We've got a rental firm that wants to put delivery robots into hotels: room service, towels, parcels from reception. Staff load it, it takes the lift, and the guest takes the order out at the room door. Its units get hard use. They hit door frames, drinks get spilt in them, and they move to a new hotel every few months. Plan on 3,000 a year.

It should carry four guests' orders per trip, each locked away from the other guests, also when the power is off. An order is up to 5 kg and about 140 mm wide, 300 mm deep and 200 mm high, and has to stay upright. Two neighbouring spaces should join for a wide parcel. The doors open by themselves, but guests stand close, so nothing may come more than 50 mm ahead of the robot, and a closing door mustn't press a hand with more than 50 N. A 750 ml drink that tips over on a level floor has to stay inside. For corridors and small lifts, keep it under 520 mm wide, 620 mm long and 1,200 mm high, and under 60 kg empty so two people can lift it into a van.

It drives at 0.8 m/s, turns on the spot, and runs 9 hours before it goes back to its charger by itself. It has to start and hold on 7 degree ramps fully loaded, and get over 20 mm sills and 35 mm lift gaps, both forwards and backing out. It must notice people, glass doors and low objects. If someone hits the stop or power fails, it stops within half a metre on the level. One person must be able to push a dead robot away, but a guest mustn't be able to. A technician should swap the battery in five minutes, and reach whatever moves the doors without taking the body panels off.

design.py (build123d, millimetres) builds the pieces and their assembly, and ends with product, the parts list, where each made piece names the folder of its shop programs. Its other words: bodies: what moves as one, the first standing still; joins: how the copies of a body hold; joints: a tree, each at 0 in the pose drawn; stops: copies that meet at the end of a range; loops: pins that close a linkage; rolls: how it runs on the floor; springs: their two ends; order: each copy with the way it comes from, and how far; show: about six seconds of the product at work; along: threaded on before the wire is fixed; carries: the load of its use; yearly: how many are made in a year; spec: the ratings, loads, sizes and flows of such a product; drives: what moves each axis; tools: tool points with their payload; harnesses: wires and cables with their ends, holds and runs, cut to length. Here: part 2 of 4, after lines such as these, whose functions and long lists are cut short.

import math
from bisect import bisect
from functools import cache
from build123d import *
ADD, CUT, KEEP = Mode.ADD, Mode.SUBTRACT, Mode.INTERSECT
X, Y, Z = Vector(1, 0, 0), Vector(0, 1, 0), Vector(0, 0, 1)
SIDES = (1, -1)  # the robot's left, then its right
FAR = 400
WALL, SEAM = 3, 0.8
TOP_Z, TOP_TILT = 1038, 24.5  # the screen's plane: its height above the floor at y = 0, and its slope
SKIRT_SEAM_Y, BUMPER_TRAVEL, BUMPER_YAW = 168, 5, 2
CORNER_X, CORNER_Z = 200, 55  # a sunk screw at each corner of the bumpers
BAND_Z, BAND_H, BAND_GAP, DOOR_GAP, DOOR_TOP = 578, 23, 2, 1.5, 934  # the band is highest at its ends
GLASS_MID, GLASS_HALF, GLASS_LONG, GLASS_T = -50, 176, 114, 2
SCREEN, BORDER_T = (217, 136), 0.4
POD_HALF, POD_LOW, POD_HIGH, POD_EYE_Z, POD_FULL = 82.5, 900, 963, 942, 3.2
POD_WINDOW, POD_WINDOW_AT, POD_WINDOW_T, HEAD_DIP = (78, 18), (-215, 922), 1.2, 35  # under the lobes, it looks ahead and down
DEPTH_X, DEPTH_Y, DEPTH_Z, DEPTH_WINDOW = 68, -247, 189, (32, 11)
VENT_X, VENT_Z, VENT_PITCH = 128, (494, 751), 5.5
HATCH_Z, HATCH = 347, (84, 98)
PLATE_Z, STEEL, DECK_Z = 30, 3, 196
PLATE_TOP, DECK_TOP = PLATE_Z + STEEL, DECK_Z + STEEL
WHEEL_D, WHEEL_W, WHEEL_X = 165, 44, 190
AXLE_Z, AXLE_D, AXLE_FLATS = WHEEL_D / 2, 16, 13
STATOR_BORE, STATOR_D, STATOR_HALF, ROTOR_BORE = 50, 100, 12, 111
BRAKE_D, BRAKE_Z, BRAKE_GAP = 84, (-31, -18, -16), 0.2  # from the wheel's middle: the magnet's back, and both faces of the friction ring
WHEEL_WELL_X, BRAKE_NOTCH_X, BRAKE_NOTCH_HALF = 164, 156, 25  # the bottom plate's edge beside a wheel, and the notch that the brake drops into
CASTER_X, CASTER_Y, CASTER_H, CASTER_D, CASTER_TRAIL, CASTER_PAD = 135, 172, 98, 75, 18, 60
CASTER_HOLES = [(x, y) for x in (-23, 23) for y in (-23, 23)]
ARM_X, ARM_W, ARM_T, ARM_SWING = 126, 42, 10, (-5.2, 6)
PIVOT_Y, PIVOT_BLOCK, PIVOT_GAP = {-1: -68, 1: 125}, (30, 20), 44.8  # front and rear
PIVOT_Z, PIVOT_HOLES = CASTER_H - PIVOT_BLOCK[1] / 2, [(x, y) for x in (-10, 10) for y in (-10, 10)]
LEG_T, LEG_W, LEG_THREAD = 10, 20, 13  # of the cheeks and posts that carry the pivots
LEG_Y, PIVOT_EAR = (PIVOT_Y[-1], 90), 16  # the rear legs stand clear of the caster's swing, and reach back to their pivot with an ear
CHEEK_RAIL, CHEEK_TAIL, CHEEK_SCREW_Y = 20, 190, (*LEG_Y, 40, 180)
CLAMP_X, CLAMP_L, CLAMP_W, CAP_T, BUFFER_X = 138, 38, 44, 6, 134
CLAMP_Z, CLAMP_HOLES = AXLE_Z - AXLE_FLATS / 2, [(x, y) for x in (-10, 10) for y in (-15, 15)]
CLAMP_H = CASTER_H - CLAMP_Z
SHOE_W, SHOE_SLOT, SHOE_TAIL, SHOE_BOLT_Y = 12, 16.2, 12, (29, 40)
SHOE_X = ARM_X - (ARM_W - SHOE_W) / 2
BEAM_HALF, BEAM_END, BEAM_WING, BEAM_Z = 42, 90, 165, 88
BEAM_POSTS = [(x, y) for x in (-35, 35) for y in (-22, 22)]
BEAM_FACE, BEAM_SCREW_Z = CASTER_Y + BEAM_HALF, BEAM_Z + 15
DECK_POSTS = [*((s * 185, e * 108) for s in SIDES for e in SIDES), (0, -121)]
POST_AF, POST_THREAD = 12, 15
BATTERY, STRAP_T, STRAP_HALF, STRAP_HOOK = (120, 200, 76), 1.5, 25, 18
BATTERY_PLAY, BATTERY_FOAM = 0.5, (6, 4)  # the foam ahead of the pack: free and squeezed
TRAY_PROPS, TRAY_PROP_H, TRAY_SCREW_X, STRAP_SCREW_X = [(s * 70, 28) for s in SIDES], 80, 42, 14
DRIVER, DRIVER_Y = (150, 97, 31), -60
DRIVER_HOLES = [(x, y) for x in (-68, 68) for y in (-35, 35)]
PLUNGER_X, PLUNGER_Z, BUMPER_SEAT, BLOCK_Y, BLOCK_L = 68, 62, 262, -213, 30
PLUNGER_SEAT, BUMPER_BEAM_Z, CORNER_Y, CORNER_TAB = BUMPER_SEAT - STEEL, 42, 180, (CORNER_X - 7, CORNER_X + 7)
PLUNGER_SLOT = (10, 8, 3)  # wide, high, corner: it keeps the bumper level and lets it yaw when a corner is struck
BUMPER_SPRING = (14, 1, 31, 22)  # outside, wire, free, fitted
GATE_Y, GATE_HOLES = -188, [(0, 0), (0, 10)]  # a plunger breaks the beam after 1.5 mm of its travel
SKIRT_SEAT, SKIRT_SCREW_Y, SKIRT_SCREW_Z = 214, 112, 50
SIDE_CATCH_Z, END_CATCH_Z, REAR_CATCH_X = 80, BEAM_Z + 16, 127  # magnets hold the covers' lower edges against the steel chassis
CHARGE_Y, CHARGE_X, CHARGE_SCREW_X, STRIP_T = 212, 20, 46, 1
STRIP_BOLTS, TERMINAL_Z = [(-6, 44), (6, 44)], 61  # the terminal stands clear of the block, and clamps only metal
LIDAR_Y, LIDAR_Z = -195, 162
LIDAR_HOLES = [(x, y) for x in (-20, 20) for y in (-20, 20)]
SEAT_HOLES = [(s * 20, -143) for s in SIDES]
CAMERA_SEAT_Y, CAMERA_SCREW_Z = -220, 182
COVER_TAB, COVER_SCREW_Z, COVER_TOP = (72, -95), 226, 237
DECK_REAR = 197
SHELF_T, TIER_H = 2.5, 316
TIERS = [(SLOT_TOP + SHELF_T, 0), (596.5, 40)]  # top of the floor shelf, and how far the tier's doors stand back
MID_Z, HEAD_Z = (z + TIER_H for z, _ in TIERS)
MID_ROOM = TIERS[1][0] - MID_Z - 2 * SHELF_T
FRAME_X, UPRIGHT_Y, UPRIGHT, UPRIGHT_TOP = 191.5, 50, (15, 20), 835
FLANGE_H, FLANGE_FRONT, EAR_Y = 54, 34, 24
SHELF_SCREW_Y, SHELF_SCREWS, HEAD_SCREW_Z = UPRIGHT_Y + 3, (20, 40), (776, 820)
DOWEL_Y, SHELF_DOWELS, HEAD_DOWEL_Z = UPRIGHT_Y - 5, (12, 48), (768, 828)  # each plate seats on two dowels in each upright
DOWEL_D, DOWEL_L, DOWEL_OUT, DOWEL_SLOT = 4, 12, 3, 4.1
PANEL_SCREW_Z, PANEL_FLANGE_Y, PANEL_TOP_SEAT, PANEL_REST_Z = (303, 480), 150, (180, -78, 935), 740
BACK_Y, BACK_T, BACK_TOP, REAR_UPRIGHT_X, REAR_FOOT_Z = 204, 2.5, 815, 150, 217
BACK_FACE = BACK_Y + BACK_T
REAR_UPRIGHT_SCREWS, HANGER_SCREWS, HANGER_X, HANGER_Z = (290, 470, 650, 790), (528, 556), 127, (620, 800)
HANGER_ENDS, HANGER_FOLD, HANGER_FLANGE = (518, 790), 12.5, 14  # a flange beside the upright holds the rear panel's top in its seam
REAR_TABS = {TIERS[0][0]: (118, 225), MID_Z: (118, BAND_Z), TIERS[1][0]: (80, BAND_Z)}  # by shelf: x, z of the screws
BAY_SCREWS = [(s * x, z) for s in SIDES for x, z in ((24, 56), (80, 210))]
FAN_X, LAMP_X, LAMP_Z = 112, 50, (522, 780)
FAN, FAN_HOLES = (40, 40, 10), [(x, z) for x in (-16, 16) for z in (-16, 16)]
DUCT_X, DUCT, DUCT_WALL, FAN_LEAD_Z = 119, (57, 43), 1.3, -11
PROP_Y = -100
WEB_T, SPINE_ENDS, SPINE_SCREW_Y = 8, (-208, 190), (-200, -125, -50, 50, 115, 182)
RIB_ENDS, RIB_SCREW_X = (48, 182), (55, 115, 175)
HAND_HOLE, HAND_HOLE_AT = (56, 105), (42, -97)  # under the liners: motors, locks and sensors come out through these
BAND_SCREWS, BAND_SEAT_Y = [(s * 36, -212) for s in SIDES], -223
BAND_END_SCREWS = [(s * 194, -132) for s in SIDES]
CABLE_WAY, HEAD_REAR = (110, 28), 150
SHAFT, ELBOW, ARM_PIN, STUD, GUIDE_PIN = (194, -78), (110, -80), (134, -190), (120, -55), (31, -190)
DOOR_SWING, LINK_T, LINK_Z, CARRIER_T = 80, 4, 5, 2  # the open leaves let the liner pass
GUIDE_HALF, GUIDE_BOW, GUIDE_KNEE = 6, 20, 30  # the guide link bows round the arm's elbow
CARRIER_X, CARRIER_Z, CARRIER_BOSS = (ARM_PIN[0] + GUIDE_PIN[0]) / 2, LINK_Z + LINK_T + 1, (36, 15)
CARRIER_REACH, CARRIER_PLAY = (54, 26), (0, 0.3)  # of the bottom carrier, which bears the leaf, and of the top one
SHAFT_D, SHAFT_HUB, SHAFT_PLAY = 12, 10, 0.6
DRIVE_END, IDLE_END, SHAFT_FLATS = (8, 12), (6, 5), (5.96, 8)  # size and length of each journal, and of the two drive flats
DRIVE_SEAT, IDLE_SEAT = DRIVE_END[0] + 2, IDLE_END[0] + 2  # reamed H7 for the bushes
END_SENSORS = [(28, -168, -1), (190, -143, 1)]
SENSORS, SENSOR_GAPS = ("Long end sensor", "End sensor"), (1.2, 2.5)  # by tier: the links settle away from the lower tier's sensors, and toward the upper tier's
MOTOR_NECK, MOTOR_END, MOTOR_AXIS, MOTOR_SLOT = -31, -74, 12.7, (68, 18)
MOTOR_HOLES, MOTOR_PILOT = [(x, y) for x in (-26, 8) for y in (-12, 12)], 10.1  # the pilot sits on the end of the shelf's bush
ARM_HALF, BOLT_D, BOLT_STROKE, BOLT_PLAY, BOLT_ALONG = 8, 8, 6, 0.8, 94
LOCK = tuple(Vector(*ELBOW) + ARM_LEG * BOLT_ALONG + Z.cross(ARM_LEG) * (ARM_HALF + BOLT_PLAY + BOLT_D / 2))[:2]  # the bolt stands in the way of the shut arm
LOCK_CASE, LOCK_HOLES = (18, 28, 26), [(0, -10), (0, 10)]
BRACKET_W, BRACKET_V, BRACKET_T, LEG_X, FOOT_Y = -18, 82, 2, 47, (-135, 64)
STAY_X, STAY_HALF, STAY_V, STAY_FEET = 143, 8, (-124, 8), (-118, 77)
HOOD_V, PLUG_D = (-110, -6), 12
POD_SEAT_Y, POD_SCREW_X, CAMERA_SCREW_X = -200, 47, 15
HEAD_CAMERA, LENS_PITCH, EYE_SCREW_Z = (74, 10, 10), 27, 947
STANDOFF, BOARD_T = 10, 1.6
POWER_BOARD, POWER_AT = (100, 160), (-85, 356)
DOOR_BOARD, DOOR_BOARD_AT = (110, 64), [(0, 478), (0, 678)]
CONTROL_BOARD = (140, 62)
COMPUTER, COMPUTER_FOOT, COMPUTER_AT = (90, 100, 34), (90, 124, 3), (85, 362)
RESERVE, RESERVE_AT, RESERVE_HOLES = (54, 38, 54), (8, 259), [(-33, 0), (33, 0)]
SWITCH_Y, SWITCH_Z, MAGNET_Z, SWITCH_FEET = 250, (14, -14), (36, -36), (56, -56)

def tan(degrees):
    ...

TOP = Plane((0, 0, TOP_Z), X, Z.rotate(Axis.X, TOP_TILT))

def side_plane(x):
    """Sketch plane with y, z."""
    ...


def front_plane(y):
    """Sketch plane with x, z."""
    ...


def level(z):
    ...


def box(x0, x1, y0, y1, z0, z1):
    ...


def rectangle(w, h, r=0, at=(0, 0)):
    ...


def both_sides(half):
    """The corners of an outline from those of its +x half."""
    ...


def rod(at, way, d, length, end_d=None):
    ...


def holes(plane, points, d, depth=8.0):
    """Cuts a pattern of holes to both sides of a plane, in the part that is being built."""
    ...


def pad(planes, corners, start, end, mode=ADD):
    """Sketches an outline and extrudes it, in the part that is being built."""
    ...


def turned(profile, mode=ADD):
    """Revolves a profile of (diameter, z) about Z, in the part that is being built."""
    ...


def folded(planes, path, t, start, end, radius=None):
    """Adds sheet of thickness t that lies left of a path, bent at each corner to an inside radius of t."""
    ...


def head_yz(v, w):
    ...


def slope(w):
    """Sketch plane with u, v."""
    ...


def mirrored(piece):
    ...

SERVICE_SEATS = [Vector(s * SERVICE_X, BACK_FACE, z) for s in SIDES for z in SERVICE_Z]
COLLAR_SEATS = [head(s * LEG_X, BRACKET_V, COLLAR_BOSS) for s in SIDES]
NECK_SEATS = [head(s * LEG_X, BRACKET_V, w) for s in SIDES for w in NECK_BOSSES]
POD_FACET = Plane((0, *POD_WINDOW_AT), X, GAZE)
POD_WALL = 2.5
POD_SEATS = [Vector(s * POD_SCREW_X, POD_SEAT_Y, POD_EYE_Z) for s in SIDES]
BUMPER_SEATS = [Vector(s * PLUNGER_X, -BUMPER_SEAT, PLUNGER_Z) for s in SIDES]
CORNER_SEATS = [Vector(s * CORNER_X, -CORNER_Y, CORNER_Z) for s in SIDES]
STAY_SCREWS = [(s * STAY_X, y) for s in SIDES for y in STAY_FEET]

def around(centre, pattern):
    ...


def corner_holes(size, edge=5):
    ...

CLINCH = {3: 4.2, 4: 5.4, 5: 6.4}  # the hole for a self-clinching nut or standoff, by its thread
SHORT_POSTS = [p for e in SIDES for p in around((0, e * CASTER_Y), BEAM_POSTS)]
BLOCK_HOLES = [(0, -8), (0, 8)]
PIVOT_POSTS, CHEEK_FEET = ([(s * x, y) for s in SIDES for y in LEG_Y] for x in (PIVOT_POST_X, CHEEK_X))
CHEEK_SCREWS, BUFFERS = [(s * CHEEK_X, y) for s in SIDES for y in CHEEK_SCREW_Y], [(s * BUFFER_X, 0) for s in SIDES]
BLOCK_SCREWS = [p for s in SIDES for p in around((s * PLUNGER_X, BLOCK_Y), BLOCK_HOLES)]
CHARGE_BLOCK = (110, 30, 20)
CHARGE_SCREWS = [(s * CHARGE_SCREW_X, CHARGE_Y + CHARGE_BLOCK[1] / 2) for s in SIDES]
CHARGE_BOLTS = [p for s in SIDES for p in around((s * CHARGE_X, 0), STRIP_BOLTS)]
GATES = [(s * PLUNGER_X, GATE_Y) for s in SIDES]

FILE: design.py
GATE_SCREWS = [p for gate in GATES for p in around(gate, GATE_HOLES)]
DRIVER_SCREWS = around((0, DRIVER_Y), DRIVER_HOLES)
BEAM_FACE_NUTS = [(s * x, BEAM_SCREW_Z) for x in (TRAY_SCREW_X, STRAP_SCREW_X) for s in SIDES]


def make_bottom_plate():
    quarter = [(92, 216, 6), (75, 198, 20), (75, 106, 55), (160, 106, 30), (197, 142, 4), (205, 134, 3), (205, 83, 3), (WHEEL_WELL_X, 83, 3)]  # round a caster and a wheel
    quarter += [(x, BRAKE_NOTCH_HALF, 3) for x in (WHEEL_WELL_X, BRAKE_NOTCH_X)]
    half = [(92, -245, 8), *((x, -y, r) for x, y, r in quarter), *reversed(quarter), (92, 253, 6), (36, 253, 3), (36, CHARGE_Y - 8, 3)]
    with BuildPart() as part:
        pad(level, both_sides(half), PLATE_Z, PLATE_TOP)
        for s in SIDES:
            folded(side_plane, [(240, PLATE_Z), (BUMPER_SEAT, PLATE_Z), (BUMPER_SEAT, PLUNGER_Z + 9)], STEEL, s * PLUNGER_X - 12, s * PLUNGER_X + 12)
            folded(side_plane, [(130, PLATE_Z), (CORNER_Y, PLATE_Z), (CORNER_Y, CORNER_Z + 7)], STEEL, *(s * x for x in CORNER_TAB))
            for e in SIDES:
                folded(front_plane, [(s * 198, PLATE_Z), (s * SKIRT_SEAT, PLATE_Z), (s * SKIRT_SEAT, (SIDE_CATCH_Z if e > 0 else SKIRT_SCREW_Z) + 9)][::s], STEEL, e * SKIRT_SCREW_Y - 12, e * SKIRT_SCREW_Y + 12)
            holes(side_plane(s * SKIRT_SEAT), [(e * SKIRT_SCREW_Y, SKIRT_SCREW_Z) for e in SIDES], CLINCH[4])
        holes(front_plane(BUMPER_SEAT), [(s * PLUNGER_X, PLUNGER_Z) for s in SIDES], CLINCH[4])
        holes(front_plane(CORNER_Y), [(p.X, p.Z) for p in CORNER_SEATS], CLINCH[4])
        holes(level(PLATE_Z), DECK_POSTS + SHORT_POSTS + BUFFERS, 6.6)
        holes(level(PLATE_Z), PIVOT_POSTS + CHEEK_FEET, 5.5)
        holes(level(PLATE_Z), DRIVER_SCREWS, CLINCH[4])
        holes(level(PLATE_Z), BLOCK_SCREWS + CHARGE_SCREWS + TRAY_PROPS, 4.5)
        holes(level(PLATE_Z), GATE_SCREWS, 3.4)
    return part.part


UPRIGHT_X = FRAME_X + UPRIGHT[0] / 2


def make_deck():
    half = [(31, -163, 3), (31, -211, 3), (165, -211, 30), (210, -130, 30), (210, 150, 20), (170, DECK_REAR, 5)]
    x, y = COVER_TAB
    with BuildPart() as part:
        pad(level, both_sides(half), DECK_Z, DECK_TOP)
        pad(level, rectangle(112, 110, 15, (0, 40)), DECK_Z, DECK_TOP, CUT)
        for s in SIDES:
            pad(level, rectangle(26, 52, 1.4, (s * x, y + 19)), DECK_Z, DECK_TOP, CUT)
            folded(side_plane, [(y - 12, DECK_Z), (y + STEEL, DECK_Z), (y + STEEL, COVER_SCREW_Z + 9)], STEEL, s * x - 10, s * x + 10)
            folded(side_plane, [(185, DECK_Z), (BACK_FACE, DECK_Z), (BACK_FACE, REAR_FOOT_Z + 10)], STEEL, s * REAR_UPRIGHT_X - 12, s * REAR_UPRIGHT_X + 12)
            folded(side_plane, [(-200, DECK_TOP), (CAMERA_SEAT_Y, DECK_TOP), (CAMERA_SEAT_Y, CAMERA_SCREW_Z - 7)], STEEL, s * DEPTH_X - 22, s * DEPTH_X + 22)
        holes(front_plane(y), [(s * x, COVER_SCREW_Z) for s in SIDES], CLINCH[4])
        holes(front_plane(BACK_FACE), [(s * REAR_UPRIGHT_X, REAR_FOOT_Z) for s in SIDES], CLINCH[5])
        holes(front_plane(CAMERA_SEAT_Y), [(s * DEPTH_X + e * CAMERA_SCREW_X, CAMERA_SCREW_Z) for s in SIDES for e in SIDES], 3.4)
        holes(level(DECK_Z), DECK_POSTS + BUFFERS + [(s * UPRIGHT_X, UPRIGHT_Y) for s in SIDES], 6.6)
        holes(level(DECK_Z), PIVOT_POSTS + CHEEK_SCREWS, 5.5)
        holes(level(DECK_Z), SEAT_HOLES, CLINCH[4])
        holes(level(DECK_Z), [(0, PROP_Y)], 4.5)
    return part.part


def post(length):
    with BuildPart() as part:
        with BuildSketch():
            RegularPolygon(POST_AF / 2, 6, major_radius=False)
        extrude(amount=length)
        for z, way in ((0, 1), (length, -1)):
            turned([(d, z + way * h) for d, h in ((0, 0), (6, 0), (6, POST_THREAD), (5, POST_THREAD), (5, POST_THREAD + 3), (0, POST_THREAD + 4.5))], CUT)
    return part.part


LONG_POST, SHORT_POST = DECK_Z - PLATE_TOP, BEAM_Z - PLATE_TOP


def make_long_post():
    return post(LONG_POST)


def make_short_post():
    return post(SHORT_POST)


def make_cross_beam():
    """A channel between the casters. The wings of its outer flange carry lamps and catches."""
    with BuildPart() as part:
        folded(side_plane, [(-BEAM_HALF, 22), (-BEAM_HALF, 0), (BEAM_HALF, 0), (BEAM_HALF, 22)], STEEL, -BEAM_END, BEAM_END)
        pad(front_plane, both_sides([(BEAM_WING, 8, 3), (BEAM_WING, 26, 3), (62, 26), (58, 22)]), -BEAM_HALF, STEEL - BEAM_HALF)
        holes(level(0), BEAM_POSTS, 6.6)
        holes(level(0), corner_holes(CONTROL_BOARD), CLINCH[3])
        holes(front_plane(-BEAM_HALF), around((0, -BEAM_Z), BEAM_FACE_NUTS), CLINCH[4])
    return part.part


ARM_IN, ARM_OUT = ARM_X - ARM_W / 2, ARM_X + ARM_W / 2
SHOE_BOLTS = [(SHOE_X, y) for y in SHOE_BOLT_Y]


def caster_screws(e):
    return around((CASTER_X, e * CASTER_Y), CASTER_HOLES)


def rocker(e, axle_end):
    """The plate of the front (e = -1) or rear rocker, in the part that is being built. It is turned over for the right side."""
    half = CASTER_PAD / 2
    caster_end = [(ARM_OUT, e * 118, 20), (CASTER_X + half, e * (CASTER_Y - half - 4), 10), (CASTER_X + half, e * (CASTER_Y + half), 6), (ARM_IN, e * (CASTER_Y + half), 6)]
    pad(level, caster_end + axle_end, -ARM_T / 2, ARM_T / 2)
    holes(level(0), caster_screws(e), 6)
    holes(level(0), [(CASTER_X, e * CASTER_Y)], 36)
    holes(level(0), around((ARM_X, PIVOT_Y[e]), PIVOT_HOLES), 5.5)


def make_swing_arm():
    inner, outer, end = CLAMP_X - CLAMP_L / 2, CLAMP_X + CLAMP_L / 2, CLAMP_W / 2
    with BuildPart() as part:
        rocker(-1, [(ARM_IN, -42, 10), (inner, -end, 10), (inner, end, 4), (outer, end, 4), (outer, -30, 10), (ARM_OUT, -45, 10)])
        holes(level(0), around((CLAMP_X, 0), CLAMP_HOLES), 5.5)
    return part.part


def make_caster_arm():
    with BuildPart() as part:
        rocker(1, [(ARM_IN, -10, 3), (ARM_IN + SHOE_W, -10, 3), (ARM_IN + SHOE_W, 28, 10), (ARM_OUT, 66, 10)])
        holes(level(0), SHOE_BOLTS, 4.5)
    return part.part


def make_axle_shoe():
    """Its upper jaw bears on the axle's round end and slides there; the lower one keeps it on when the robot is lifted."""
    upper = AXLE_Z + AXLE_D / 2
    lower, tail = upper - SHOE_SLOT, CASTER_H - SHOE_TAIL
    corners = [(-10, CASTER_H), (47, CASTER_H), (47, tail, 2), (21, tail, 2), (21, lower - 8, 8), (-10, lower - 8, 2), (-10, lower, 2), (11, lower, 4), (11, upper, 4), (-10, upper, 2)]
    with BuildPart() as part:
        pad(side_plane, corners, -SHOE_W / 2, SHOE_W / 2)
        holes(level(CASTER_H), [(0, y) for y in SHOE_BOLT_Y], 4.5, SHOE_TAIL + 1)
    return part.part


def make_pivot_block():
    with BuildPart() as part:
        pad(side_plane, rectangle(*PIVOT_BLOCK), -ARM_W / 2, ARM_W / 2)
        holes(side_plane(0), [(0, 0)], 10, ARM_W)  # reamed H7 for the bushes
        holes(level(0), PIVOT_HOLES, 5, PIVOT_BLOCK[1])
    return part.part


def leg_holes(pivots, feet, top_screws):
    """Pivot bores, and M5 threads for bottom plate and deck, in the part that is being built."""
    holes(side_plane(0), [(y, PIVOT_Z) for y in pivots], 8)
    for places, z, way in ((feet, PLATE_TOP, Z), (top_screws, DECK_Z, -Z)):
        add([rod((0, y, z), way, 5, LEG_THREAD + 1.6) + rod((0, y, z), way, 4.2, LEG_THREAD + 3.5) for y in places], mode=CUT)


def make_pivot_post():
    with BuildPart() as part:
        pad(level, rectangle(LEG_T, LEG_W), PLATE_TOP, DECK_Z)
        leg_holes([0], [0], [0])
    return part.part


def rear_leg():
    """Corners of a rear leg, from its foot to above its ear."""
    front, back = (LEG_Y[1] + e * LEG_W / 2 for e in (-1, 1))
    low, high = (PIVOT_Z + e * PIVOT_EAR / 2 for e in (-1, 1))
    tip = PIVOT_Y[1] + PIVOT_EAR / 2
    return [(front, PLATE_TOP), (back, PLATE_TOP), (back, low, 5), (tip, low, 6), (tip, high, 6), (back, high, 5)]


def make_caster_post():
    """It carries the inner end of a caster arm's pivot."""
    top = [(LEG_Y[1] + e * LEG_W / 2, DECK_Z) for e in (1, -1)]
    with BuildPart() as part:
        pad(side_plane, rear_leg() + top, -LEG_T / 2, LEG_T / 2)
        leg_holes([PIVOT_Y[1]], [LEG_Y[1]], [LEG_Y[1]])
    return part.part


def make_chassis_cheek():
    """It carries the outer ends of a side's two pivots, and its tail bears the deck under the rear upright."""
    (a, b), (c, d) = ((y - LEG_W / 2, y + LEG_W / 2) for y in LEG_Y)
    rail = DECK_Z - CHEEK_RAIL
    corners = [(a, DECK_Z), (a, PLATE_TOP), (b, PLATE_TOP), (b, rail, 15), (c, rail, 15), *rear_leg(), (d, rail, 15), (CHEEK_TAIL, rail, 3), (CHEEK_TAIL, DECK_Z)]
    with BuildPart() as part:
        pad(side_plane, corners, -LEG_T / 2, LEG_T / 2)
        leg_holes(PIVOT_Y.values(), LEG_Y, CHEEK_SCREW_Y)
    return part.part


PIVOT_GRIP = PIVOT_GAP + 2 * LEG_T
PIVOT_PIN = [(12, -3), (12, 0), (7.96, 0), (7.96, PIVOT_GRIP + 3.4), (6.4, PIVOT_GRIP + 4.2)]
PIVOT_GROOVE = (6, PIVOT_GRIP + 0.4, 0.75)  # for a DIN 6799 clip: diameter, start, width


def groove(d, z, width):
    turned([(d, z), (20, z), (20, z + width), (d, z + width)], CUT)


def spindle(profile):
    turned([(0, profile[0][1]), *profile, (0, profile[-1][1])])


def tapped_end(size, core, thread, depth):
    turned([(0, 0), (size, 0), (size, thread), (core, thread), (core, depth), (0, depth + 0.3 * core)], CUT)


def pivot_pin():
    with BuildPart() as part:
        spindle(PIVOT_PIN)
        groove(*PIVOT_GROOVE)
    return part.part


CLAMP_SECTION = both_sides([(CLAMP_W / 2, -CLAMP_H, 2), (CLAMP_W / 2, -0.5, 1), (AXLE_D / 2 + 0.1, -0.5, 1), (AXLE_D / 2 + 0.1, -AXLE_FLATS, 1)])


def make_axle_clamp():
    with BuildPart() as part:
        pad(side_plane, CLAMP_SECTION, -CLAMP_L / 2, CLAMP_L / 2)
        holes(level(0), CLAMP_HOLES, 5, 25)
    return part.part


def make_axle_cap():
    """It draws the axle's flats up into the clamp."""
    with BuildPart() as part:
        pad(level, rectangle(CLAMP_L, CLAMP_W, 4), -CAP_T, 0)
        holes(level(0), CLAMP_HOLES, 5.5)
    return part.part


TRAY_Z, BATTERY_REAR = PLATE_TOP + TRAY_PROP_H, BEAM_FACE + STRAP_T
BATTERY_Z, TRAY_FRONT = TRAY_Z + STRAP_T, BATTERY_REAR - BATTERY[1] - BATTERY_FOAM[1]
BATTERY_TOP = BATTERY_Z + BATTERY[2]


def make_battery_tray():
    """The pack slides in from behind, between the lips and under the hook."""
    half, hook = BATTERY[0] / 2 + STRAP_T + BATTERY_PLAY, BATTERY_TOP + BATTERY_PLAY
    (x, y), tail = TRAY_PROPS[0], TRAY_SCREW_X + 10
    with BuildPart() as part:
        pad(level, both_sides([(x + 8, y - 9, 3), (x + 8, y + 9, 3), (tail, y + 9, 2), (tail, 200)]), TRAY_Z, BATTERY_Z)
        folded(front_plane, around((0, TRAY_Z), [(-half, 16), (-half, 0), (half, 0), (half, 16)]), STRAP_T, 45, 195)
        folded(side_plane, [(y, BATTERY_Z), (TRAY_FRONT, BATTERY_Z), (TRAY_FRONT, hook), (TRAY_FRONT + STRAP_HOOK, hook)], STRAP_T, -STRAP_HALF, STRAP_HALF)
        folded(side_plane, [(195, TRAY_Z), (BEAM_FACE, TRAY_Z), (BEAM_FACE, BEAM_SCREW_Z - 8)], STRAP_T, -tail, tail)
        holes(level(TRAY_Z), TRAY_PROPS, 4.5)
        holes(front_plane(BEAM_FACE), BEAM_FACE_NUTS, 5)
    return part.part


def make_battery_strap():
    """Its wide holes let it be pushed down onto the pack."""
    with BuildPart() as part:
        folded(side_plane, [(BATTERY_REAR - STRAP_HOOK, BATTERY_TOP), (BATTERY_REAR, BATTERY_TOP), (BATTERY_REAR, BEAM_SCREW_Z - 8)], STRAP_T, -STRAP_HALF, STRAP_HALF)
        holes(front_plane(BATTERY_REAR), BEAM_FACE_NUTS[2:], 5)
    return part.part


def make_lidar_seat():
    with BuildPart() as part:
        folded(side_plane, [(-134, DECK_Z), (-162, DECK_Z), (-162, LIDAR_Z), (LIDAR_Y - 28, LIDAR_Z)], SHELF_T, -28, 28)
        holes(level(DECK_Z), SEAT_HOLES, 4.5)
        holes(level(LIDAR_Z), around((0, LIDAR_Y), LIDAR_HOLES), 3.4)
    return part.part


BLOCK_FACE = PLUNGER_SEAT + BLOCK_Y - BLOCK_L / 2
PLUNGER = [(14, 0), (14, BLOCK_FACE - BUMPER_SPRING[3]), (11.5, BLOCK_FACE - BUMPER_SPRING[3]), (11.5, BLOCK_FACE - BUMPER_TRAVEL), (7.9, BLOCK_FACE - BUMPER_TRAVEL), (7.9, 68.7), (6.3, 69.5)]
PLUNGER_GROOVE, PLUNGER_TAP = (6, BLOCK_FACE + BLOCK_L, 0.75), (4, 3.3, 9, 11)
BLOCK, BLOCK_THREAD = (20, 40), 10


def make_plunger():
    with BuildPart() as part:
        spindle(PLUNGER)
        groove(*PLUNGER_GROOVE)
        tapped_end(*PLUNGER_TAP)
    return part.part


def blind_threads(points, way):
    """M4, with the tap's lead and the drill's run-out."""
    add([rod(p, way, 4, BLOCK_THREAD + 1.4) + rod(p, way, 3.3, BLOCK_THREAD + 3) for p in points], mode=CUT)


def make_plunger_block():
    with BuildPart() as part:
        pad(level, rectangle(BLOCK[0], BLOCK_L), 0, BLOCK[1])
        pad(front_plane, rectangle(*PLUNGER_SLOT, (0, PLUNGER_Z - PLATE_TOP)), -BLOCK_L, BLOCK_L, CUT)
        blind_threads([(x, y, 0) for x, y in BLOCK_HOLES], Z)
    return part.part


def make_bumper_beam():
    """It backs the front bumper from corner to corner, and leads a blow into the plungers."""
    inner, outer, root = PLUNGER_X - 15, PLUNGER_X + 15, 8 - BUMPER_SEAT
    half = [(inner, -269.8, 2), (inner, root, 1), (outer, root, 1), (outer, -268.5, 2), (128, -263, 150), (168, -246, 100), (195, -216, 60), (CORNER_TAB[1], -190, 5), (CORNER_TAB[1], -187),
            (CORNER_TAB[0], -187), (CORNER_TAB[0], -193, 8), (184, -215, 20), (157, -240, 50)]
    with BuildPart() as part:
        pad(level, both_sides(half), BUMPER_BEAM_Z, BUMPER_BEAM_Z + STEEL)
        for p in BUMPER_SEATS:
            folded(side_plane, [(p.Y, p.Z + 8), (p.Y, BUMPER_BEAM_Z), (root + 2, BUMPER_BEAM_Z)], STEEL, p.X - 12, p.X + 12)
        for s in SIDES:
            folded(side_plane, [(-188, BUMPER_BEAM_Z), (STEEL - CORNER_Y, BUMPER_BEAM_Z), (STEEL - CORNER_Y, CORNER_Z + 7)], STEEL, *(s * x for x in CORNER_TAB))
        holes(front_plane(-BUMPER_SEAT), [(p.X, p.Z) for p in BUMPER_SEATS], 4.5)
        holes(front_plane(-CORNER_Y), [(p.X, p.Z) for p in CORNER_SEATS], CLINCH[4])
    return part.part


def make_charging_block():
    with BuildPart() as part:
        pad(level, rectangle(*CHARGE_BLOCK[:2], 0, (0, CHARGE_Y + CHARGE_BLOCK[1] / 2)), PLATE_TOP, PLATE_TOP + CHARGE_BLOCK[2])
        blind_threads([(x, y, PLATE_TOP) for x, y in CHARGE_SCREWS], Z)
        holes(front_plane(CHARGE_Y), CHARGE_BOLTS, 4.5, CHARGE_BLOCK[1])
    return part.part


def make_charging_strip():
    with BuildPart() as part:
        folded(side_plane, [(-STRIP_T, TERMINAL_Z + 7), (-STRIP_T, 25), (30, 25), (42, 32)], STRIP_T, -12, 12, 3)
        holes(front_plane(0), [*STRIP_BOLTS, (0, TERMINAL_Z)], 4.5)
    return part.part


def tube(outside, wire, length):
    with BuildPart() as part:
        turned([(outside - 2 * wire, 0), (outside, 0), (outside, length), (outside - 2 * wire, length)])
    return part.part


def make_bumper_spring():
    return tube(*BUMPER_SPRING[:2], BUMPER_SPRING[3])


# ---------------------------------------------------------------- frame
def door_points(tier, *points):
    """Points of the left linkage, on both sides of a tier."""
    return [(s * x, y + TIERS[tier][1]) for s in SIDES for x, y, *_ in points]


SENSOR_SCREW = -13
MOTOR_SCREWS = around(SHAFT, MOTOR_HOLES[1:])  # the three that the shut arm leaves free
UNIT_SCREWS = around(LOCK, LOCK_HOLES) + [(x + way * SENSOR_SCREW, y) for x, y, way in END_SENSORS]
WEB_SCREWS = [(0, y) for y in SPINE_SCREW_Y] + [(s * x, UPRIGHT_Y) for s in SIDES for x in RIB_SCREW_X]
SHELF_REAR = [(183, EAR_Y, 1), (183, BACK_Y - 8, 3)]


def dowel_slot(z, way):
    """Cuts a slot in both flanges that ends on the dowel at height z and opens along way (y, z), in the part that is being built."""
    end = Vector(DOWEL_Y, z) + Vector(*way) * (DOWEL_SLOT - DOWEL_D) / 2
    with BuildSketch(side_plane(0)) as slot:
        SlotCenterPoint(end + Vector(*way) * 40, end, DOWEL_SLOT)
    extrude(slot.sketch, amount=FAR, both=True, mode=CUT)


def shelf_flanges(face, up, rear):
    """Side flanges and rear tabs of a shelf whose working face looks up or down. A floor slides forward onto its dowels, a roof drops onto them."""
    under, (tab_x, tab_z) = face - up * SHELF_T, REAR_TABS[face]
    for s in SIDES:
        folded(front_plane, [(s * 175, under), (s * FRAME_X, under), (s * FRAME_X, face + up * FLANGE_H)][:: s * up], SHELF_T, FLANGE_FRONT, rear)
        folded(side_plane, [(185, face), (BACK_Y, face), (BACK_Y, tab_z - up * 9)][::-up], SHELF_T, s * tab_x - 15, s * tab_x + 15)
    holes(side_plane(0), [(SHELF_SCREW_Y, face + up * h) for h in SHELF_SCREWS] + [(PANEL_FLANGE_Y, face + up * SHELF_SCREWS[1])] * (face <= MID_Z), 4.5, 200)
    holes(front_plane(BACK_Y), [(s * tab_x, tab_z) for s in SIDES], CLINCH[4])
    for h in SHELF_DOWELS if up > 0 else SHELF_DOWELS[:1]:
        dowel_slot(face + up * h, (-1, 0) if up > 0 else (0, -1))


def drive_holes(tier, z):
    holes(level(z), door_points(tier, SHAFT), DRIVE_SEAT)
    holes(level(z), door_points(tier, *MOTOR_SCREWS, *UNIT_SCREWS), 3.4)
    holes(level(z), door_points(tier, LOCK), BOLT_D + 0.3)
    holes(level(z), door_points(tier, *END_SENSORS), 8.5)
    holes(level(z), WEB_SCREWS, 4.5)
    for at in door_points(tier, HAND_HOLE_AT):
        pad(level, rectangle(*HAND_HOLE, 12, at), z - 4, z + 4, CUT)
    for can in door_points(1 - tier, (SHAFT[0] + MOTOR_NECK + 2 - MOTOR_SLOT[0] / 2, SHAFT[1])):
        pad(level, rectangle(*MOTOR_SLOT, 2, can), z - 4, z + 4, CUT)  # room to lift the other tier's motor off its shaft and slide it inward


def floor_shelf(tier):
    z, back = TIERS[tier]
    with BuildPart() as part:
        pad(level, both_sides([(128, back - 254, 90), (198, back - 190, 70), (211, back - 110, 20), (211, EAR_Y, 3), *SHELF_REAR]), z - SHELF_T, z)
        shelf_flanges(z, 1, 168)
        holes(level(z), door_points(tier, STUD), 3.4)
        if tier:
            drive_holes(tier, z)
            holes(level(z), BAND_END_SCREWS, 4.5)
        else:
            holes(level(z), door_points(tier, SHAFT), IDLE_SEAT)
            holes(level(z), [(0, PROP_Y)], 4.5)
    return part.part


def make_lower_shelf():
    return floor_shelf(0)


def make_upper_shelf():
    return floor_shelf(1)


def make_drive_shelf():
    with BuildPart() as part:
        pad(level, both_sides([(82, -220, 6), (89, -213, 6), (130, -213, 40), (199, -165, 30), (208, -100, 20), (208, EAR_Y, 3), *SHELF_REAR]), MID_Z, MID_Z + SHELF_T)
        shelf_flanges(MID_Z, -1, 168)
        holes(level(MID_Z), BAND_SCREWS, 4.5)
        holes(level(MID_Z), door_points(0, STUD), 3.4)
        drive_holes(0, MID_Z)
    return part.part

def web(corners, taps):
    """A bar that stands on edge between the middle shelves."""
    with BuildPart() as part:
        pad(level, corners, 0, MID_ROOM)
        for z, way in ((0, Z), (MID_ROOM, -Z)):
            blind_threads([(x, y, z) for x, y in taps], way)
    return part.part


def make_shelf_spine():
    return web(both_sides([(WEB_T / 2, y) for y in SPINE_ENDS]), [(0, y) for y in SPINE_SCREW_Y])


def make_shelf_rib():
    return web(both_sides([(WEB_T / 2, x) for x in RIB_ENDS]), [(0, x) for x in RIB_SCREW_X])


def make_band_bracket():
    y, z = BAND_SCREWS[0][1], MID_Z + SHELF_T
    with BuildPart() as part:
        folded(side_plane, [(BAND_SEAT_Y, BAND_Z + 7), (BAND_SEAT_Y, z), (y + 8, z)], BRACKET_T, -8, 8)
        holes(front_plane(BAND_SEAT_Y), [(0, BAND_Z)], 4.5)
        holes(level(z), [(0, y)], CLINCH[4])
    return part.part


HEAD_TOP = HEAD_Z + SHELF_T
HEAD_FEET = [(s * LEG_X, y) for s in SIDES for y in FOOT_Y]


def make_head_plate():
    half = [(125, -172, 40), (171, -138, 30), (171, -62, 3), (201, -52, 8), (201, -31, 6.9), (183, -31, 3), (183, 85, 20), (150, 122, 20), (66, 122, 3), (66, HEAD_REAR, 5)]
    x, y, z = PANEL_TOP_SEAT
    with BuildPart() as part:
        pad(level, both_sides(half), HEAD_Z, HEAD_TOP)
        for s in SIDES:
            folded(front_plane, [(s * FRAME_X, HEAD_DOWEL_Z[0] - 6), (s * FRAME_X, HEAD_TOP), (s * 175, HEAD_TOP)][::s], SHELF_T, UPRIGHT_Y - 40, UPRIGHT_Y + 9)
            folded(front_plane, [(s * 160, HEAD_Z), (s * x, HEAD_Z), (s * x, z + 8)][::s], SHELF_T, y - 10, y + 10)
        holes(side_plane(0), [(y, z)], 4.5, 200)
        folded(side_plane, [(POD_SEAT_Y, POD_EYE_Z + 11), (POD_SEAT_Y, HEAD_Z), (-160, HEAD_Z)], SHELF_T, -53, 53)
        holes(side_plane(0), [(SHELF_SCREW_Y, z) for z in HEAD_SCREW_Z], 4.5, 200)
        dowel_slot(HEAD_DOWEL_Z[1], (0, -1))
        holes(front_plane(POD_SEAT_Y), [(p.X, p.Z) for p in POD_SEATS], 4.5)
        holes(front_plane(POD_SEAT_Y), [(s * CAMERA_SCREW_X, EYE_SCREW_Z) for s in SIDES], 3.4)
        pad(front_plane, rectangle(16, 18, 2, (0, POD_EYE_Z - 7)), POD_SEAT_Y - 1, POD_SEAT_Y + 4, CUT)
        holes(level(HEAD_Z), door_points(1, SHAFT), IDLE_SEAT)
        holes(level(HEAD_Z), door_points(1, STUD), 3.4)
        holes(level(HEAD_Z), HEAD_FEET, CLINCH[4])
        holes(level(HEAD_Z), STAY_SCREWS, 5)
    return part.part


def at_shelves(heights):
    return [*(z + h for z, _ in TIERS for h in heights), *(MID_Z - h for h in heights)]


UPRIGHT_TAPS = [(SHELF_SCREW_Y - UPRIGHT_Y, z) for z in (*at_shelves(SHELF_SCREWS), *HEAD_SCREW_Z)]
UPRIGHT_DOWELS = [(DOWEL_Y - UPRIGHT_Y, z) for z in (*at_shelves(SHELF_DOWELS), *HEAD_DOWEL_Z)]


def make_front_upright():
    with BuildPart() as part:
        pad(level, rectangle(*UPRIGHT), DECK_TOP, UPRIGHT_TOP)
        holes(side_plane(0), UPRIGHT_TAPS, 4, 12)
        holes(side_plane(0), UPRIGHT_DOWELS, DOWEL_D, 12)
        holes(side_plane(0), [(0, z) for z in PANEL_SCREW_Z], 4.5, 12)
        holes(front_plane(0), [(0, COVER_SCREW_Z)], 4, 12)
        add([rod((0, 0, DECK_TOP), Z, 6, 16), rod((0, 0, DECK_TOP), Z, 5, 18.3)], mode=CUT)
    return part.part


REAR_UPRIGHT_Z = (REAR_FOOT_Z - 12, 800)


def make_rear_upright():
    with BuildPart() as part:
        pad(level, rectangle(*UPRIGHT[::-1]), *REAR_UPRIGHT_Z)
        holes(front_plane(0), [(0, z) for z in REAR_UPRIGHT_SCREWS + HANGER_SCREWS], 4, 12)
        holes(front_plane(0), [(0, REAR_FOOT_Z)], 5.5, 12)
    return part.part


BOARD_SCREWS = around(POWER_AT, corner_holes(POWER_BOARD)) + [p for at in DOOR_BOARD_AT for p in around(at, corner_holes(DOOR_BOARD))]
FAN_SCREWS = [p for z in VENT_Z for p in around((FAN_X, z), FAN_HOLES)]
COMPUTER_HOLES = corner_holes(COMPUTER_FOOT, 6)
COMPUTER_SCREWS, SWITCH_SCREWS = around(COMPUTER_AT, COMPUTER_HOLES), [(0, HATCH_Z + z) for z in SWITCH_FEET]
BACK_SCREWS = [(s * REAR_UPRIGHT_X, z) for s in SIDES for z in REAR_UPRIGHT_SCREWS]
LINER_SCREWS, RESERVE_SCREWS = [(x, z + h) for z, _ in TIERS for x, h in BAY_SCREWS], around(RESERVE_AT, RESERVE_HOLES)
BACK_NUTS = [(p.X, p.Z) for p in SERVICE_SEATS] + COMPUTER_SCREWS + SWITCH_SCREWS + RESERVE_SCREWS
TAB_SCREWS = [(s * x, z) for s in SIDES for x, z in REAR_TABS.values()]


def make_back_plate():
    face = front_plane(BACK_Y)
    with BuildPart() as part:
        pad(front_plane, both_sides([(134, 215, 3), (134, 240, 3), (189, 240, 6), (189, 558, 6), (164, 580, 6), (164, BACK_TOP, 6)]), BACK_Y, BACK_FACE)
        pad(front_plane, rectangle(*CABLE_WAY, 8, (0, BAND_Z)), BACK_Y, BACK_FACE, CUT)  # to the door drives
        holes(face, [(s * FAN_X, z) for s in SIDES for z in VENT_Z], 35)
        holes(face, [(LAMP_X, z) for z in LAMP_Z], 16.3)
        holes(face, BOARD_SCREWS + FAN_SCREWS, CLINCH[3])
        holes(face, BACK_NUTS + LINER_SCREWS, CLINCH[4])
        holes(face, BACK_SCREWS + TAB_SCREWS, 4.5)
    return part.part


def make_hanger():
    inner, (low, high), face = HANGER_X - REAR_UPRIGHT_X, HANGER_ENDS, -BRACKET_T / 2
    corners = [(10, low), (10, high), (inner + 8, 810, 3), (inner - 9, 810, 3), (inner - 9, 791, 3), (-10, 779, 6), (-10, 650, 6), (inner - 9, 635, 3), (inner - 9, 605, 3), (-10, 590, 6), (-10, low, 3)]
    with BuildPart() as part:
        pad(front_plane, corners, face, face + BRACKET_T)
        folded(level, [(0, face), (HANGER_FOLD, face), (HANGER_FOLD, face + BRACKET_T - HANGER_FLANGE)], BRACKET_T, low, high)
        holes(front_plane(0), [(0, z) for z in HANGER_SCREWS] + [(inner, z) for z in HANGER_Z], 4.5)
    return part.part


def make_right_hanger():
    return mirrored(make_hanger())


def make_switch_bracket():
    path = [(BACK_FACE + BRACKET_T, -64), (BACK_FACE + BRACKET_T, -45), (SWITCH_Y, -45), (SWITCH_Y, 45), (BACK_FACE + BRACKET_T, 45), (BACK_FACE + BRACKET_T, 64)]
    with BuildPart() as part:
        folded(side_plane, around((0, HATCH_Z), path), BRACKET_T, -15, 15)
        holes(front_plane(BACK_FACE), SWITCH_SCREWS, 4.5)
        for z, d in zip(SWITCH_Z, (19.3, 16.3)):
            holes(front_plane(SWITCH_Y), [(0, HATCH_Z + z)], d)
    return part.part


def make_head_bracket():
    front, rear = head_yz(-135, BRACKET_W), head_yz(BRACKET_V, BRACKET_W)
    heel = rear[0] + (rear[1] - HEAD_TOP) * tan(TOP_TILT)
    path = [(FOOT_Y[1] - 10, HEAD_TOP), (heel, HEAD_TOP), rear, front, (front[0], HEAD_TOP + BRACKET_T), (FOOT_Y[0] - 10, HEAD_TOP + BRACKET_T)]
    with BuildPart() as part:
        pad(slope, both_sides([(121, -128, 6), (121, 28, 6), (72, BRACKET_V - 8, 6)]), BRACKET_W - BRACKET_T, BRACKET_W)
        for s in SIDES:
            folded(side_plane, path, BRACKET_T, s * LEG_X - 15, s * LEG_X + 15)
        pad(slope, rectangle(190, 116, 8, (0, GLASS_MID)), BRACKET_W - 4, BRACKET_W + 1, CUT)
        holes(slope(BRACKET_W), [(s * LEG_X, BRACKET_V - 20) for s in SIDES], 13)  # a driver reaches the rear feet
        add([rod(p, -TOP.y_dir, 4.5, 3) for p in NECK_SEATS + COLLAR_SEATS], mode=CUT)
        holes(level(HEAD_TOP), HEAD_FEET, 4.5)
    return part.part


def make_hood_stay():
    """The hood stands on two of these, and lifts off with them and the screen."""
    front, rear = (head_yz(v, BRACKET_W) for v in STAY_V)
    z = HEAD_TOP + BRACKET_T
    heel = rear[0] + (rear[1] - z) * tan(TOP_TILT)
    with BuildPart() as part:
        folded(side_plane, [(STAY_FEET[1] + 8, z), (heel, z), rear, front, (front[0], z), (STAY_FEET[0] - 8, z)], BRACKET_T, -STAY_HALF, STAY_HALF)
        holes(slope(BRACKET_W), [(0, v) for v in HOOD_V], 4.5, 3)
        holes(level(HEAD_TOP), [(0, y) for y in STAY_FEET], CLINCH[4], 3)
    return part.part


EYE = POD_FACET.offset(-POD_WALL - 0.6 - HEAD_CAMERA[2])  # the head camera's back
EYE_TAPS = [Vector(s * CAMERA_SCREW_X, HEAD_CAMERA[1] / 2, 4) for s in SIDES]


def make_camera_bracket():
    toe = EYE.from_local_coords((0, HEAD_CAMERA[1] / 2, HEAD_CAMERA[2] - 1))
    ridge = toe.Z + (POD_SEAT_Y - toe.Y) * tan(HEAD_DIP)
    with BuildPart() as part:
        folded(side_plane, [(toe.Y, toe.Z), (POD_SEAT_Y, ridge), (POD_SEAT_Y, EYE_SCREW_Z + 6)], STRAP_T, -22, 22)
        add([rod((s * CAMERA_SCREW_X, POD_SEAT_Y, EYE_SCREW_Z), -Y, CLINCH[3], 2) for s in SIDES], mode=CUT)
        add([EYE * rod(p, Y, 3.4, 2) for p in EYE_TAPS], mode=CUT)
    return part.part


# ---------------------------------------------------------------- door linkage
SHAFT_SEAT, SHAFT_NECK = TIER_H / 2 - LINK_Z - LINK_T, TIER_H / 2 - 1 - SHAFT_PLAY / 2


def shaft_end(size, length):
    seat, journal, tip = SHAFT_HUB - 0.04, size - 0.05, TIER_H / 2 + length
    lead = (size - 2) / 4  # the cone finds the bush, and runs out below the flats
    return [(SHAFT_D, SHAFT_SEAT), (seat, SHAFT_SEAT), (seat, SHAFT_NECK), (journal, SHAFT_NECK), (journal, tip - lead), (journal - 2 * lead, tip)]


def make_door_shaft():
    tip, (across, length) = TIER_H / 2 + DRIVE_END[1], SHAFT_FLATS
    with BuildPart() as part:
        spindle([(d, -z) for d, z in reversed(shaft_end(*IDLE_END))] + shaft_end(*DRIVE_END))
        add([box(s * across / 2, s * 5, -5, 5, tip - length, tip + 1) for s in SIDES], mode=CUT)
    return part.part


def make_door_arm():
    hub, elbow, pin = (Vector(*p) - Vector(*SHAFT) for p in (SHAFT, ELBOW, ARM_PIN))
    with BuildPart() as part:
        with BuildSketch() as sketch:
            for a, b in ((hub, elbow), (elbow, pin)):
                SlotCenterPoint((a + b) / 2, b, 2 * ARM_HALF)
            fillet(sketch.vertices().sort_by_distance(elbow + Vector(9, -7))[0], 4)
        extrude(amount=LINK_T / 2, both=True)
        holes(level(0), [hub], SHAFT_HUB)
        holes(level(0), [pin], 8)
    return part.part


GUIDE_L = math.dist(STUD, GUIDE_PIN)


def make_guide_link():
    eyes = [(s * GUIDE_L / 2, 0) for s in SIDES]
    path = [Vector(*p) for p in both_sides([eyes[0], (GUIDE_L / 2 - GUIDE_KNEE, -GUIDE_BOW)])]
    with BuildPart() as part:
        with BuildSketch():
            for a, b in zip(path, path[1:]):
                SlotCenterPoint((a + b) / 2, b, 2 * GUIDE_HALF)
            with Locations(*eyes):
                Circle(ARM_HALF)
        extrude(amount=LINK_T / 2, both=True)
        fillet([edge for edge in part.edges().filter_by(Axis.Z) if edge.is_interior], 4)
        holes(level(0), eyes, 8)
    return part.part


GUIDE_STUD = [(12, 0), (12, LINK_Z - 1), (5.95, LINK_Z - 1), (5.95, 11), (4.95, 11.5)]
STUD_GROOVE, STUD_TAP = (5, LINK_Z + LINK_T + 0.2, 0.75), (3, 2.5, 4.5, 6)


def make_guide_stud():
    with BuildPart() as part:
        spindle(GUIDE_STUD)
        groove(*STUD_GROOVE)
        tapped_end(*STUD_TAP)
    return part.part


def carrier(reach):
    pin = ARM_PIN[0] - CARRIER_X
    with BuildPart() as part:
        folded(side_plane, [(-reach, CARRIER_BOSS[1] + 7), (-reach, 0), (0, 0)], CARRIER_T, -44, 44)
        pad(level, rectangle(2 * pin + 16, 16, 7), 0, CARRIER_T)
        holes(level(0), [(s * pin, 0) for s in SIDES], 6.1)
        holes(front_plane(-reach), [(s * CARRIER_BOSS[0], CARRIER_BOSS[1]) for s in SIDES], 4.5)
    return part.part


def make_bottom_carrier():
    return carrier(CARRIER_REACH[0])


def make_top_carrier():
    return carrier(CARRIER_REACH[1])


# ---------------------------------------------------------------- circuit boards
def bare_board(size):
    with BuildPart() as part:
        pad(level, rectangle(*size, 3), 0, BOARD_T)
        holes(level(0), corner_holes(size), 3.2)
    return part.part


def make_power_board():
    return bare_board(POWER_BOARD)


def make_control_board():
    return bare_board(CONTROL_BOARD)


def make_door_board():
    return bare_board(DOOR_BOARD)


# ---------------------------------------------------------------- bought parts
def button_screw(d, length):
    """ISO 7380."""
    with BuildPart() as part:
        spindle([(0.78 * d, -length), (d, 0.12 * d - length), (d, 0), (1.9 * d, 0), (1.9 * d, 0.1 * d), (1.5 * d, 0.38 * d), (0.8 * d, 0.55 * d)])
        with BuildSketch(level(0.55 * d)):
            RegularPolygon({3: 2, 4: 2.5, 5: 3, 6: 4}[d] / 2, 6, major_radius=False)
        extrude(amount=-0.33 * d, mode=CUT)
    return part.part


def tapping_screw(length):
    with BuildPart() as part:
        spindle([(0.8, -length), (4.2, 3.4 - length), (4.2, 0), (8, 0), (8, 2), (5.2, 3.5)])
        for size in ((4, 0.9), (0.9, 4)):
            pad(level, rectangle(*size), 1.6, 3.5, CUT)
    return part.part


def round_part(*profile):
    with BuildPart() as part:
        turned(profile)
    return part.part


def flanged(bore, d, flange_d, flange, length, lead=0.0):
    """A bush or clinch nut: its flange stands on z = 0 and its shank goes down."""
    mouth = [(bore + 2 * lead, flange), (bore, flange - lead)] if lead else [(bore, flange)]
    return round_part((bore, -length), (d, -length), (d, 0), (flange_d, 0), (flange_d, flange), *mouth)


def dowel():
    return round_part((0, 0), (DOWEL_D - 0.6, 0), (DOWEL_D, 0.5), (DOWEL_D, DOWEL_L - 0.5), (DOWEL_D - 0.6, DOWEL_L), (0, DOWEL_L))


def blanking_plug():
    return round_part((0, 1.5), (PLUG_D + 3, 1.5), (PLUG_D + 4, 0), (PLUG_D, 0), (PLUG_D, -WALL), (PLUG_D + 1.2, -WALL), (PLUG_D - 1, -WALL - 2), (0, -WALL - 2))


def e_clip(d, outside):
    """DIN 6799."""
    with BuildPart() as part:
        turned([(d, 0), (outside, 0), (outside, 0.7), (d, 0.7)])
        add(box(0, outside, -0.42 * d, 0.42 * d, 0, 1), mode=CUT)
    return part.part


def hexagon(across, length, bore):
    with BuildPart() as part:
        with BuildSketch():
            RegularPolygon(across / 2, 6, major_radius=False)
            Circle(bore / 2, mode=CUT)
        extrude(amount=length)
    return part.part


def lock_nut():
    """ISO 10511, M4."""
    with BuildPart() as part:
        add(hexagon(7, 3.2, 4))
        turned([(4, 3.2), (6.6, 3.2), (5.6, 5), (4, 5)])
    return part.part


PIN_GRIP, BUFFER_THREAD = CARRIER_T + 1 + LINK_T + 0.5, 11


def link_pin():
    return round_part((0, -9.5), (5.2, -9.5), (5.95, -9), (5.95, -PIN_GRIP - 0.75), (5, -PIN_GRIP - 0.75), (5, -PIN_GRIP), (5.95, -PIN_GRIP), (5.95, 0), (10, 0), (10, 1.5), (0, 1.5))


def buffer(d, tip, height):
    return round_part((0, BUFFER_THREAD), (6, BUFFER_THREAD), (6, 0), (d, 0), (d, 5), (tip, height, 2), (0, height))


AXLE_SEAT, AXLE_END = WHEEL_X - CLAMP_X, 88


def hub_axle():
    with BuildPart() as part:
        spindle([(AXLE_D, -AXLE_END), (AXLE_D, BRAKE_Z[0]), (17, BRAKE_Z[0]), (17, -4), (21, -4), (21, -3), (STATOR_BORE, -3), (STATOR_BORE, STATOR_HALF), (21, STATOR_HALF), (21, 13), (17, 13), (17, 22.5)])
        add([box(s * AXLE_FLATS / 2, s * 10, -10, 10, -AXLE_SEAT - CLAMP_L / 2 - 0.2, -AXLE_SEAT + CLAMP_L / 2 + 0.2) for s in SIDES], mode=CUT)
    return part.part


def hub_stator():
    """A stack of insulated 0.35 mm laminations on the axle's flange."""
    with BuildPart() as part:
        with BuildSketch():
            Circle(STATOR_D / 2)
            Circle(STATOR_BORE / 2, mode=CUT)
            with PolarLocations(42, 27):
                Rectangle(18, 3, mode=CUT)
        extrude(amount=STATOR_HALF, both=True)
    return part.part


def hub_rotor():
    return round_part((18, BRAKE_Z[2]), (BRAKE_D + 4, BRAKE_Z[2]), (BRAKE_D + 8, -21), (124, -21), (124, 21), (54, 21), (44, 25.5), (0, 25.5), (0, 23), (35, 23), (35, 13), (44, 13), (46, 18), (ROTOR_BORE, 18),
                      (ROTOR_BORE, -13), (46, -13), (44, -4), (35, -4), (35, -14), (18, -14))


def hub_brake():
    """Magnet, springs and armature, keyed on the axle."""
    return round_part((17, BRAKE_Z[0]), (BRAKE_D, BRAKE_Z[0], 1), (BRAKE_D, BRAKE_Z[1] - BRAKE_GAP), (17, BRAKE_Z[1] - BRAKE_GAP))


def hub_brake_ring():
    return round_part((56, BRAKE_Z[1]), (BRAKE_D, BRAKE_Z[1]), (BRAKE_D, BRAKE_Z[2]), (56, BRAKE_Z[2]))


def hub_magnets():
    """Thirty NdFeB magnets on a steel ring, which closes their flux inside the aluminium rotor."""
    with BuildPart() as part:
        turned([(101, -STATOR_HALF), (ROTOR_BORE, -STATOR_HALF), (ROTOR_BORE, STATOR_HALF), (101, STATOR_HALF)])
        with BuildSketch():
            with PolarLocations(50.5, 30):
                Rectangle(4, 0.8)
        extrude(amount=STATOR_HALF, both=True, mode=CUT)
    return part.part


def tyre():
    with BuildPart() as part:
        turned([(124, -WHEEL_W / 2), (WHEEL_D, -WHEEL_W / 2, 8), (WHEEL_D, WHEEL_W / 2, 8), (124, WHEEL_W / 2)])
        for z in (-8, 0, 8):
            turned(rectangle(8, 2, 0, (WHEEL_D, z)), CUT)
    return part.part


CASTER_PLATE, CASTER_RACE, CASTER_CROWN = CASTER_H - 2.5, CASTER_H - 8, CASTER_H - 13


def caster_plate():
    with BuildPart() as part:
        pad(level, rectangle(CASTER_PAD, CASTER_PAD, 6), CASTER_PLATE, CASTER_H)
        spindle([(20, CASTER_CROWN - 3), (20, CASTER_CROWN - 0.1), (10, CASTER_CROWN - 0.1), (10, CASTER_RACE), (38, CASTER_RACE), (38, CASTER_PLATE)])
        holes(level(CASTER_H), CASTER_HOLES, 6.6, 3)
    return part.part


def caster_fork():
    toe = CASTER_D / 2 - 8.5
    with BuildPart() as part:
        turned([(10.1, CASTER_CROWN), (42, CASTER_CROWN), (42, CASTER_RACE), (10.1, CASTER_RACE)])
        for s in SIDES:
            pad(side_plane, [(-13, CASTER_CROWN + 1), (CASTER_TRAIL - 6, toe, 4), (CASTER_TRAIL + 11, toe, 4), (13, CASTER_CROWN + 1)], s * 12.2, s * 14.7)
        add(rod((-16, CASTER_TRAIL, CASTER_D / 2), X, 6, 32))
    return part.part


def caster_wheel():
    return round_part((6.1, -12), (CASTER_D, -12, 6), (CASTER_D, 12, 6), (6.1, 12))


def case(size, r, taps=(), d=3, depth=7):
    """A unit's case that stands on z = 0, with mounting holes underneath, in the part that is being built."""
    pad(level, rectangle(*size[:2], r), 0, size[2])
    if taps:
        holes(level(0), taps, d, depth)


# Width, thickness and depth of the sockets for these plugs
SOCKETS = {"XT60": (13.8, 6.6, 8), "Mini-Fit 2x5": (3.7, 3.7, 9), "Micro-Fit 2x2": (2.5, 2.5, 6), **{f"JST PH {n}": (2 * n + 2.2, 4.9, 4.5) for n in range(2, 7)},
           "JST XH 2": (7.7, 6.1, 5), "USB-A": (12.5, 5.2, 12), "USB-C": (8.4, 2.6, 6.5), "RJ45": (11.9, 6.9, 13), "SMA": (6.4, 6.4, 4)}
CAVITIES = {"Mini-Fit 2x5": (4.2, 4.2, 5, 2), "Micro-Fit 2x2": (3, 3, 2, 2)}
# Sockets and leads of the bought units, in their own coordinates: plug, place, way out, way along the pins
PORTS = {
    "Battery": {"out": ("XT60", (-42, BATTERY[1] / 2, 30), Y, X), "data": ("JST PH 3", (-42, BATTERY[1] / 2, 60), Y, X)},
    "Servo driver": {name: (plug, (x, y, DRIVER[2]), Z, X) for name, plug, x, y in (("power", "XT60", -30, -32), ("bus", "JST PH 5", 30, -32), ("left", "Mini-Fit 2x5", 35, 5), ("right", "Mini-Fit 2x5", -35, 5))},
    "Computer": {"power": ("Micro-Fit 2x2", (COMPUTER[0] / 2, 40, 14), X, Y), "network": ("RJ45", (7, COMPUTER[1] / 2, 13), Y, X)}
    | {f"usb{k}": ("USB-A", (20 * k - 20, -COMPUTER[1] / 2, 13), -Y, X) for k in range(3)},
    "Panel computer": {name: (plug, (u, -27, -28), Y, X) for name, plug, u in (("power", "JST XH 2", -15), ("network", "RJ45", 15), ("left", "JST PH 2", 38), ("right", "JST PH 2", -38), ("aerial", "SMA", 56))}
    | {"camera": ("USB-C", (0, -45, -36), -Z, X), "ceiling": ("JST PH 4", (-45, GLASS_MID + SCREEN[1] / 2, -13.5), Y, X)},
    "Door motor": {"out": ("JST PH 6", (MOTOR_END, 0, MOTOR_AXIS), -X, Y)},
    **dict.fromkeys(SENSORS, {"out": ("JST PH 3", (-22, 0, 4), -X, Y)}),
    "Door lock": {"out": ("JST PH 2", (-LOCK_CASE[0] / 2, 0, 21.5), -X, Y)},
    "Sonar": {"out": ("JST PH 4", (-14, 0, -10), -Z, X)},
} | {unit: {"out": ("lead", at, way, Y if abs(way.X) else X)} for unit, at, way in (
    ("Hub axle", (0, 0, -AXLE_END), -Z), ("Lidar", (28, 10, 16), X), ("Depth camera", (0, -6, 10), -Y), ("Light gate", (0, 3, 15), Y), ("Corner lamp", (12, 0, 3), X),
    ("Head camera", (0, 0, 0), -Z), ("Fan", (FAN[0] / 2, FAN_LEAD_Z, 4), X), ("Bay lamp", (0, 0, -18), -Z), ("Main switch", (-8.75, 0, -21), -X),
    ("Brake release", (-7.25, 0, -18), -X), ("Reserve pack", (RESERVE[0] / 2 - 4, RESERVE[1] / 2, 25), Y),
    ("Stop button", (0, 0, -38), -Z), ("Speaker", (0, -20, -18), -Z), ("Antenna", (0, -30, 2.5), -Y), ("Ceiling camera", (0, 7, 4), Y))}


def sockets(unit):
    """Cuts a unit's sockets, in the part that is being built."""
    for plug, at, way, row in PORTS[unit].values():
        w, h, depth = SOCKETS[plug]
        with BuildSketch(Plane(at, row, way)) as mouth:
            with GridLocations(*CAVITIES.get(plug, (0, 0, 1, 1))):
                RectangleRounded(w, h, h / 2 - 0.1 if plug in ("SMA", "USB-C") else 0.4)
        extrude(mouth.sketch, amount=-depth, mode=CUT)


def plain_unit(*sizes):
    with BuildPart() as part:
        case(*sizes)
    return part.part


def battery():
    with BuildPart() as part:
        case(BATTERY, 0)
        fillet(part.edges(), 3)
        sockets("Battery")
    return part.part


def servo_driver():
    with BuildPart() as part:
        case((*DRIVER[:2], 3), 3, DRIVER_HOLES, 4.5)
        case((DRIVER[0] - 26, *DRIVER[1:]), 2)
        sockets("Servo driver")
    return part.part
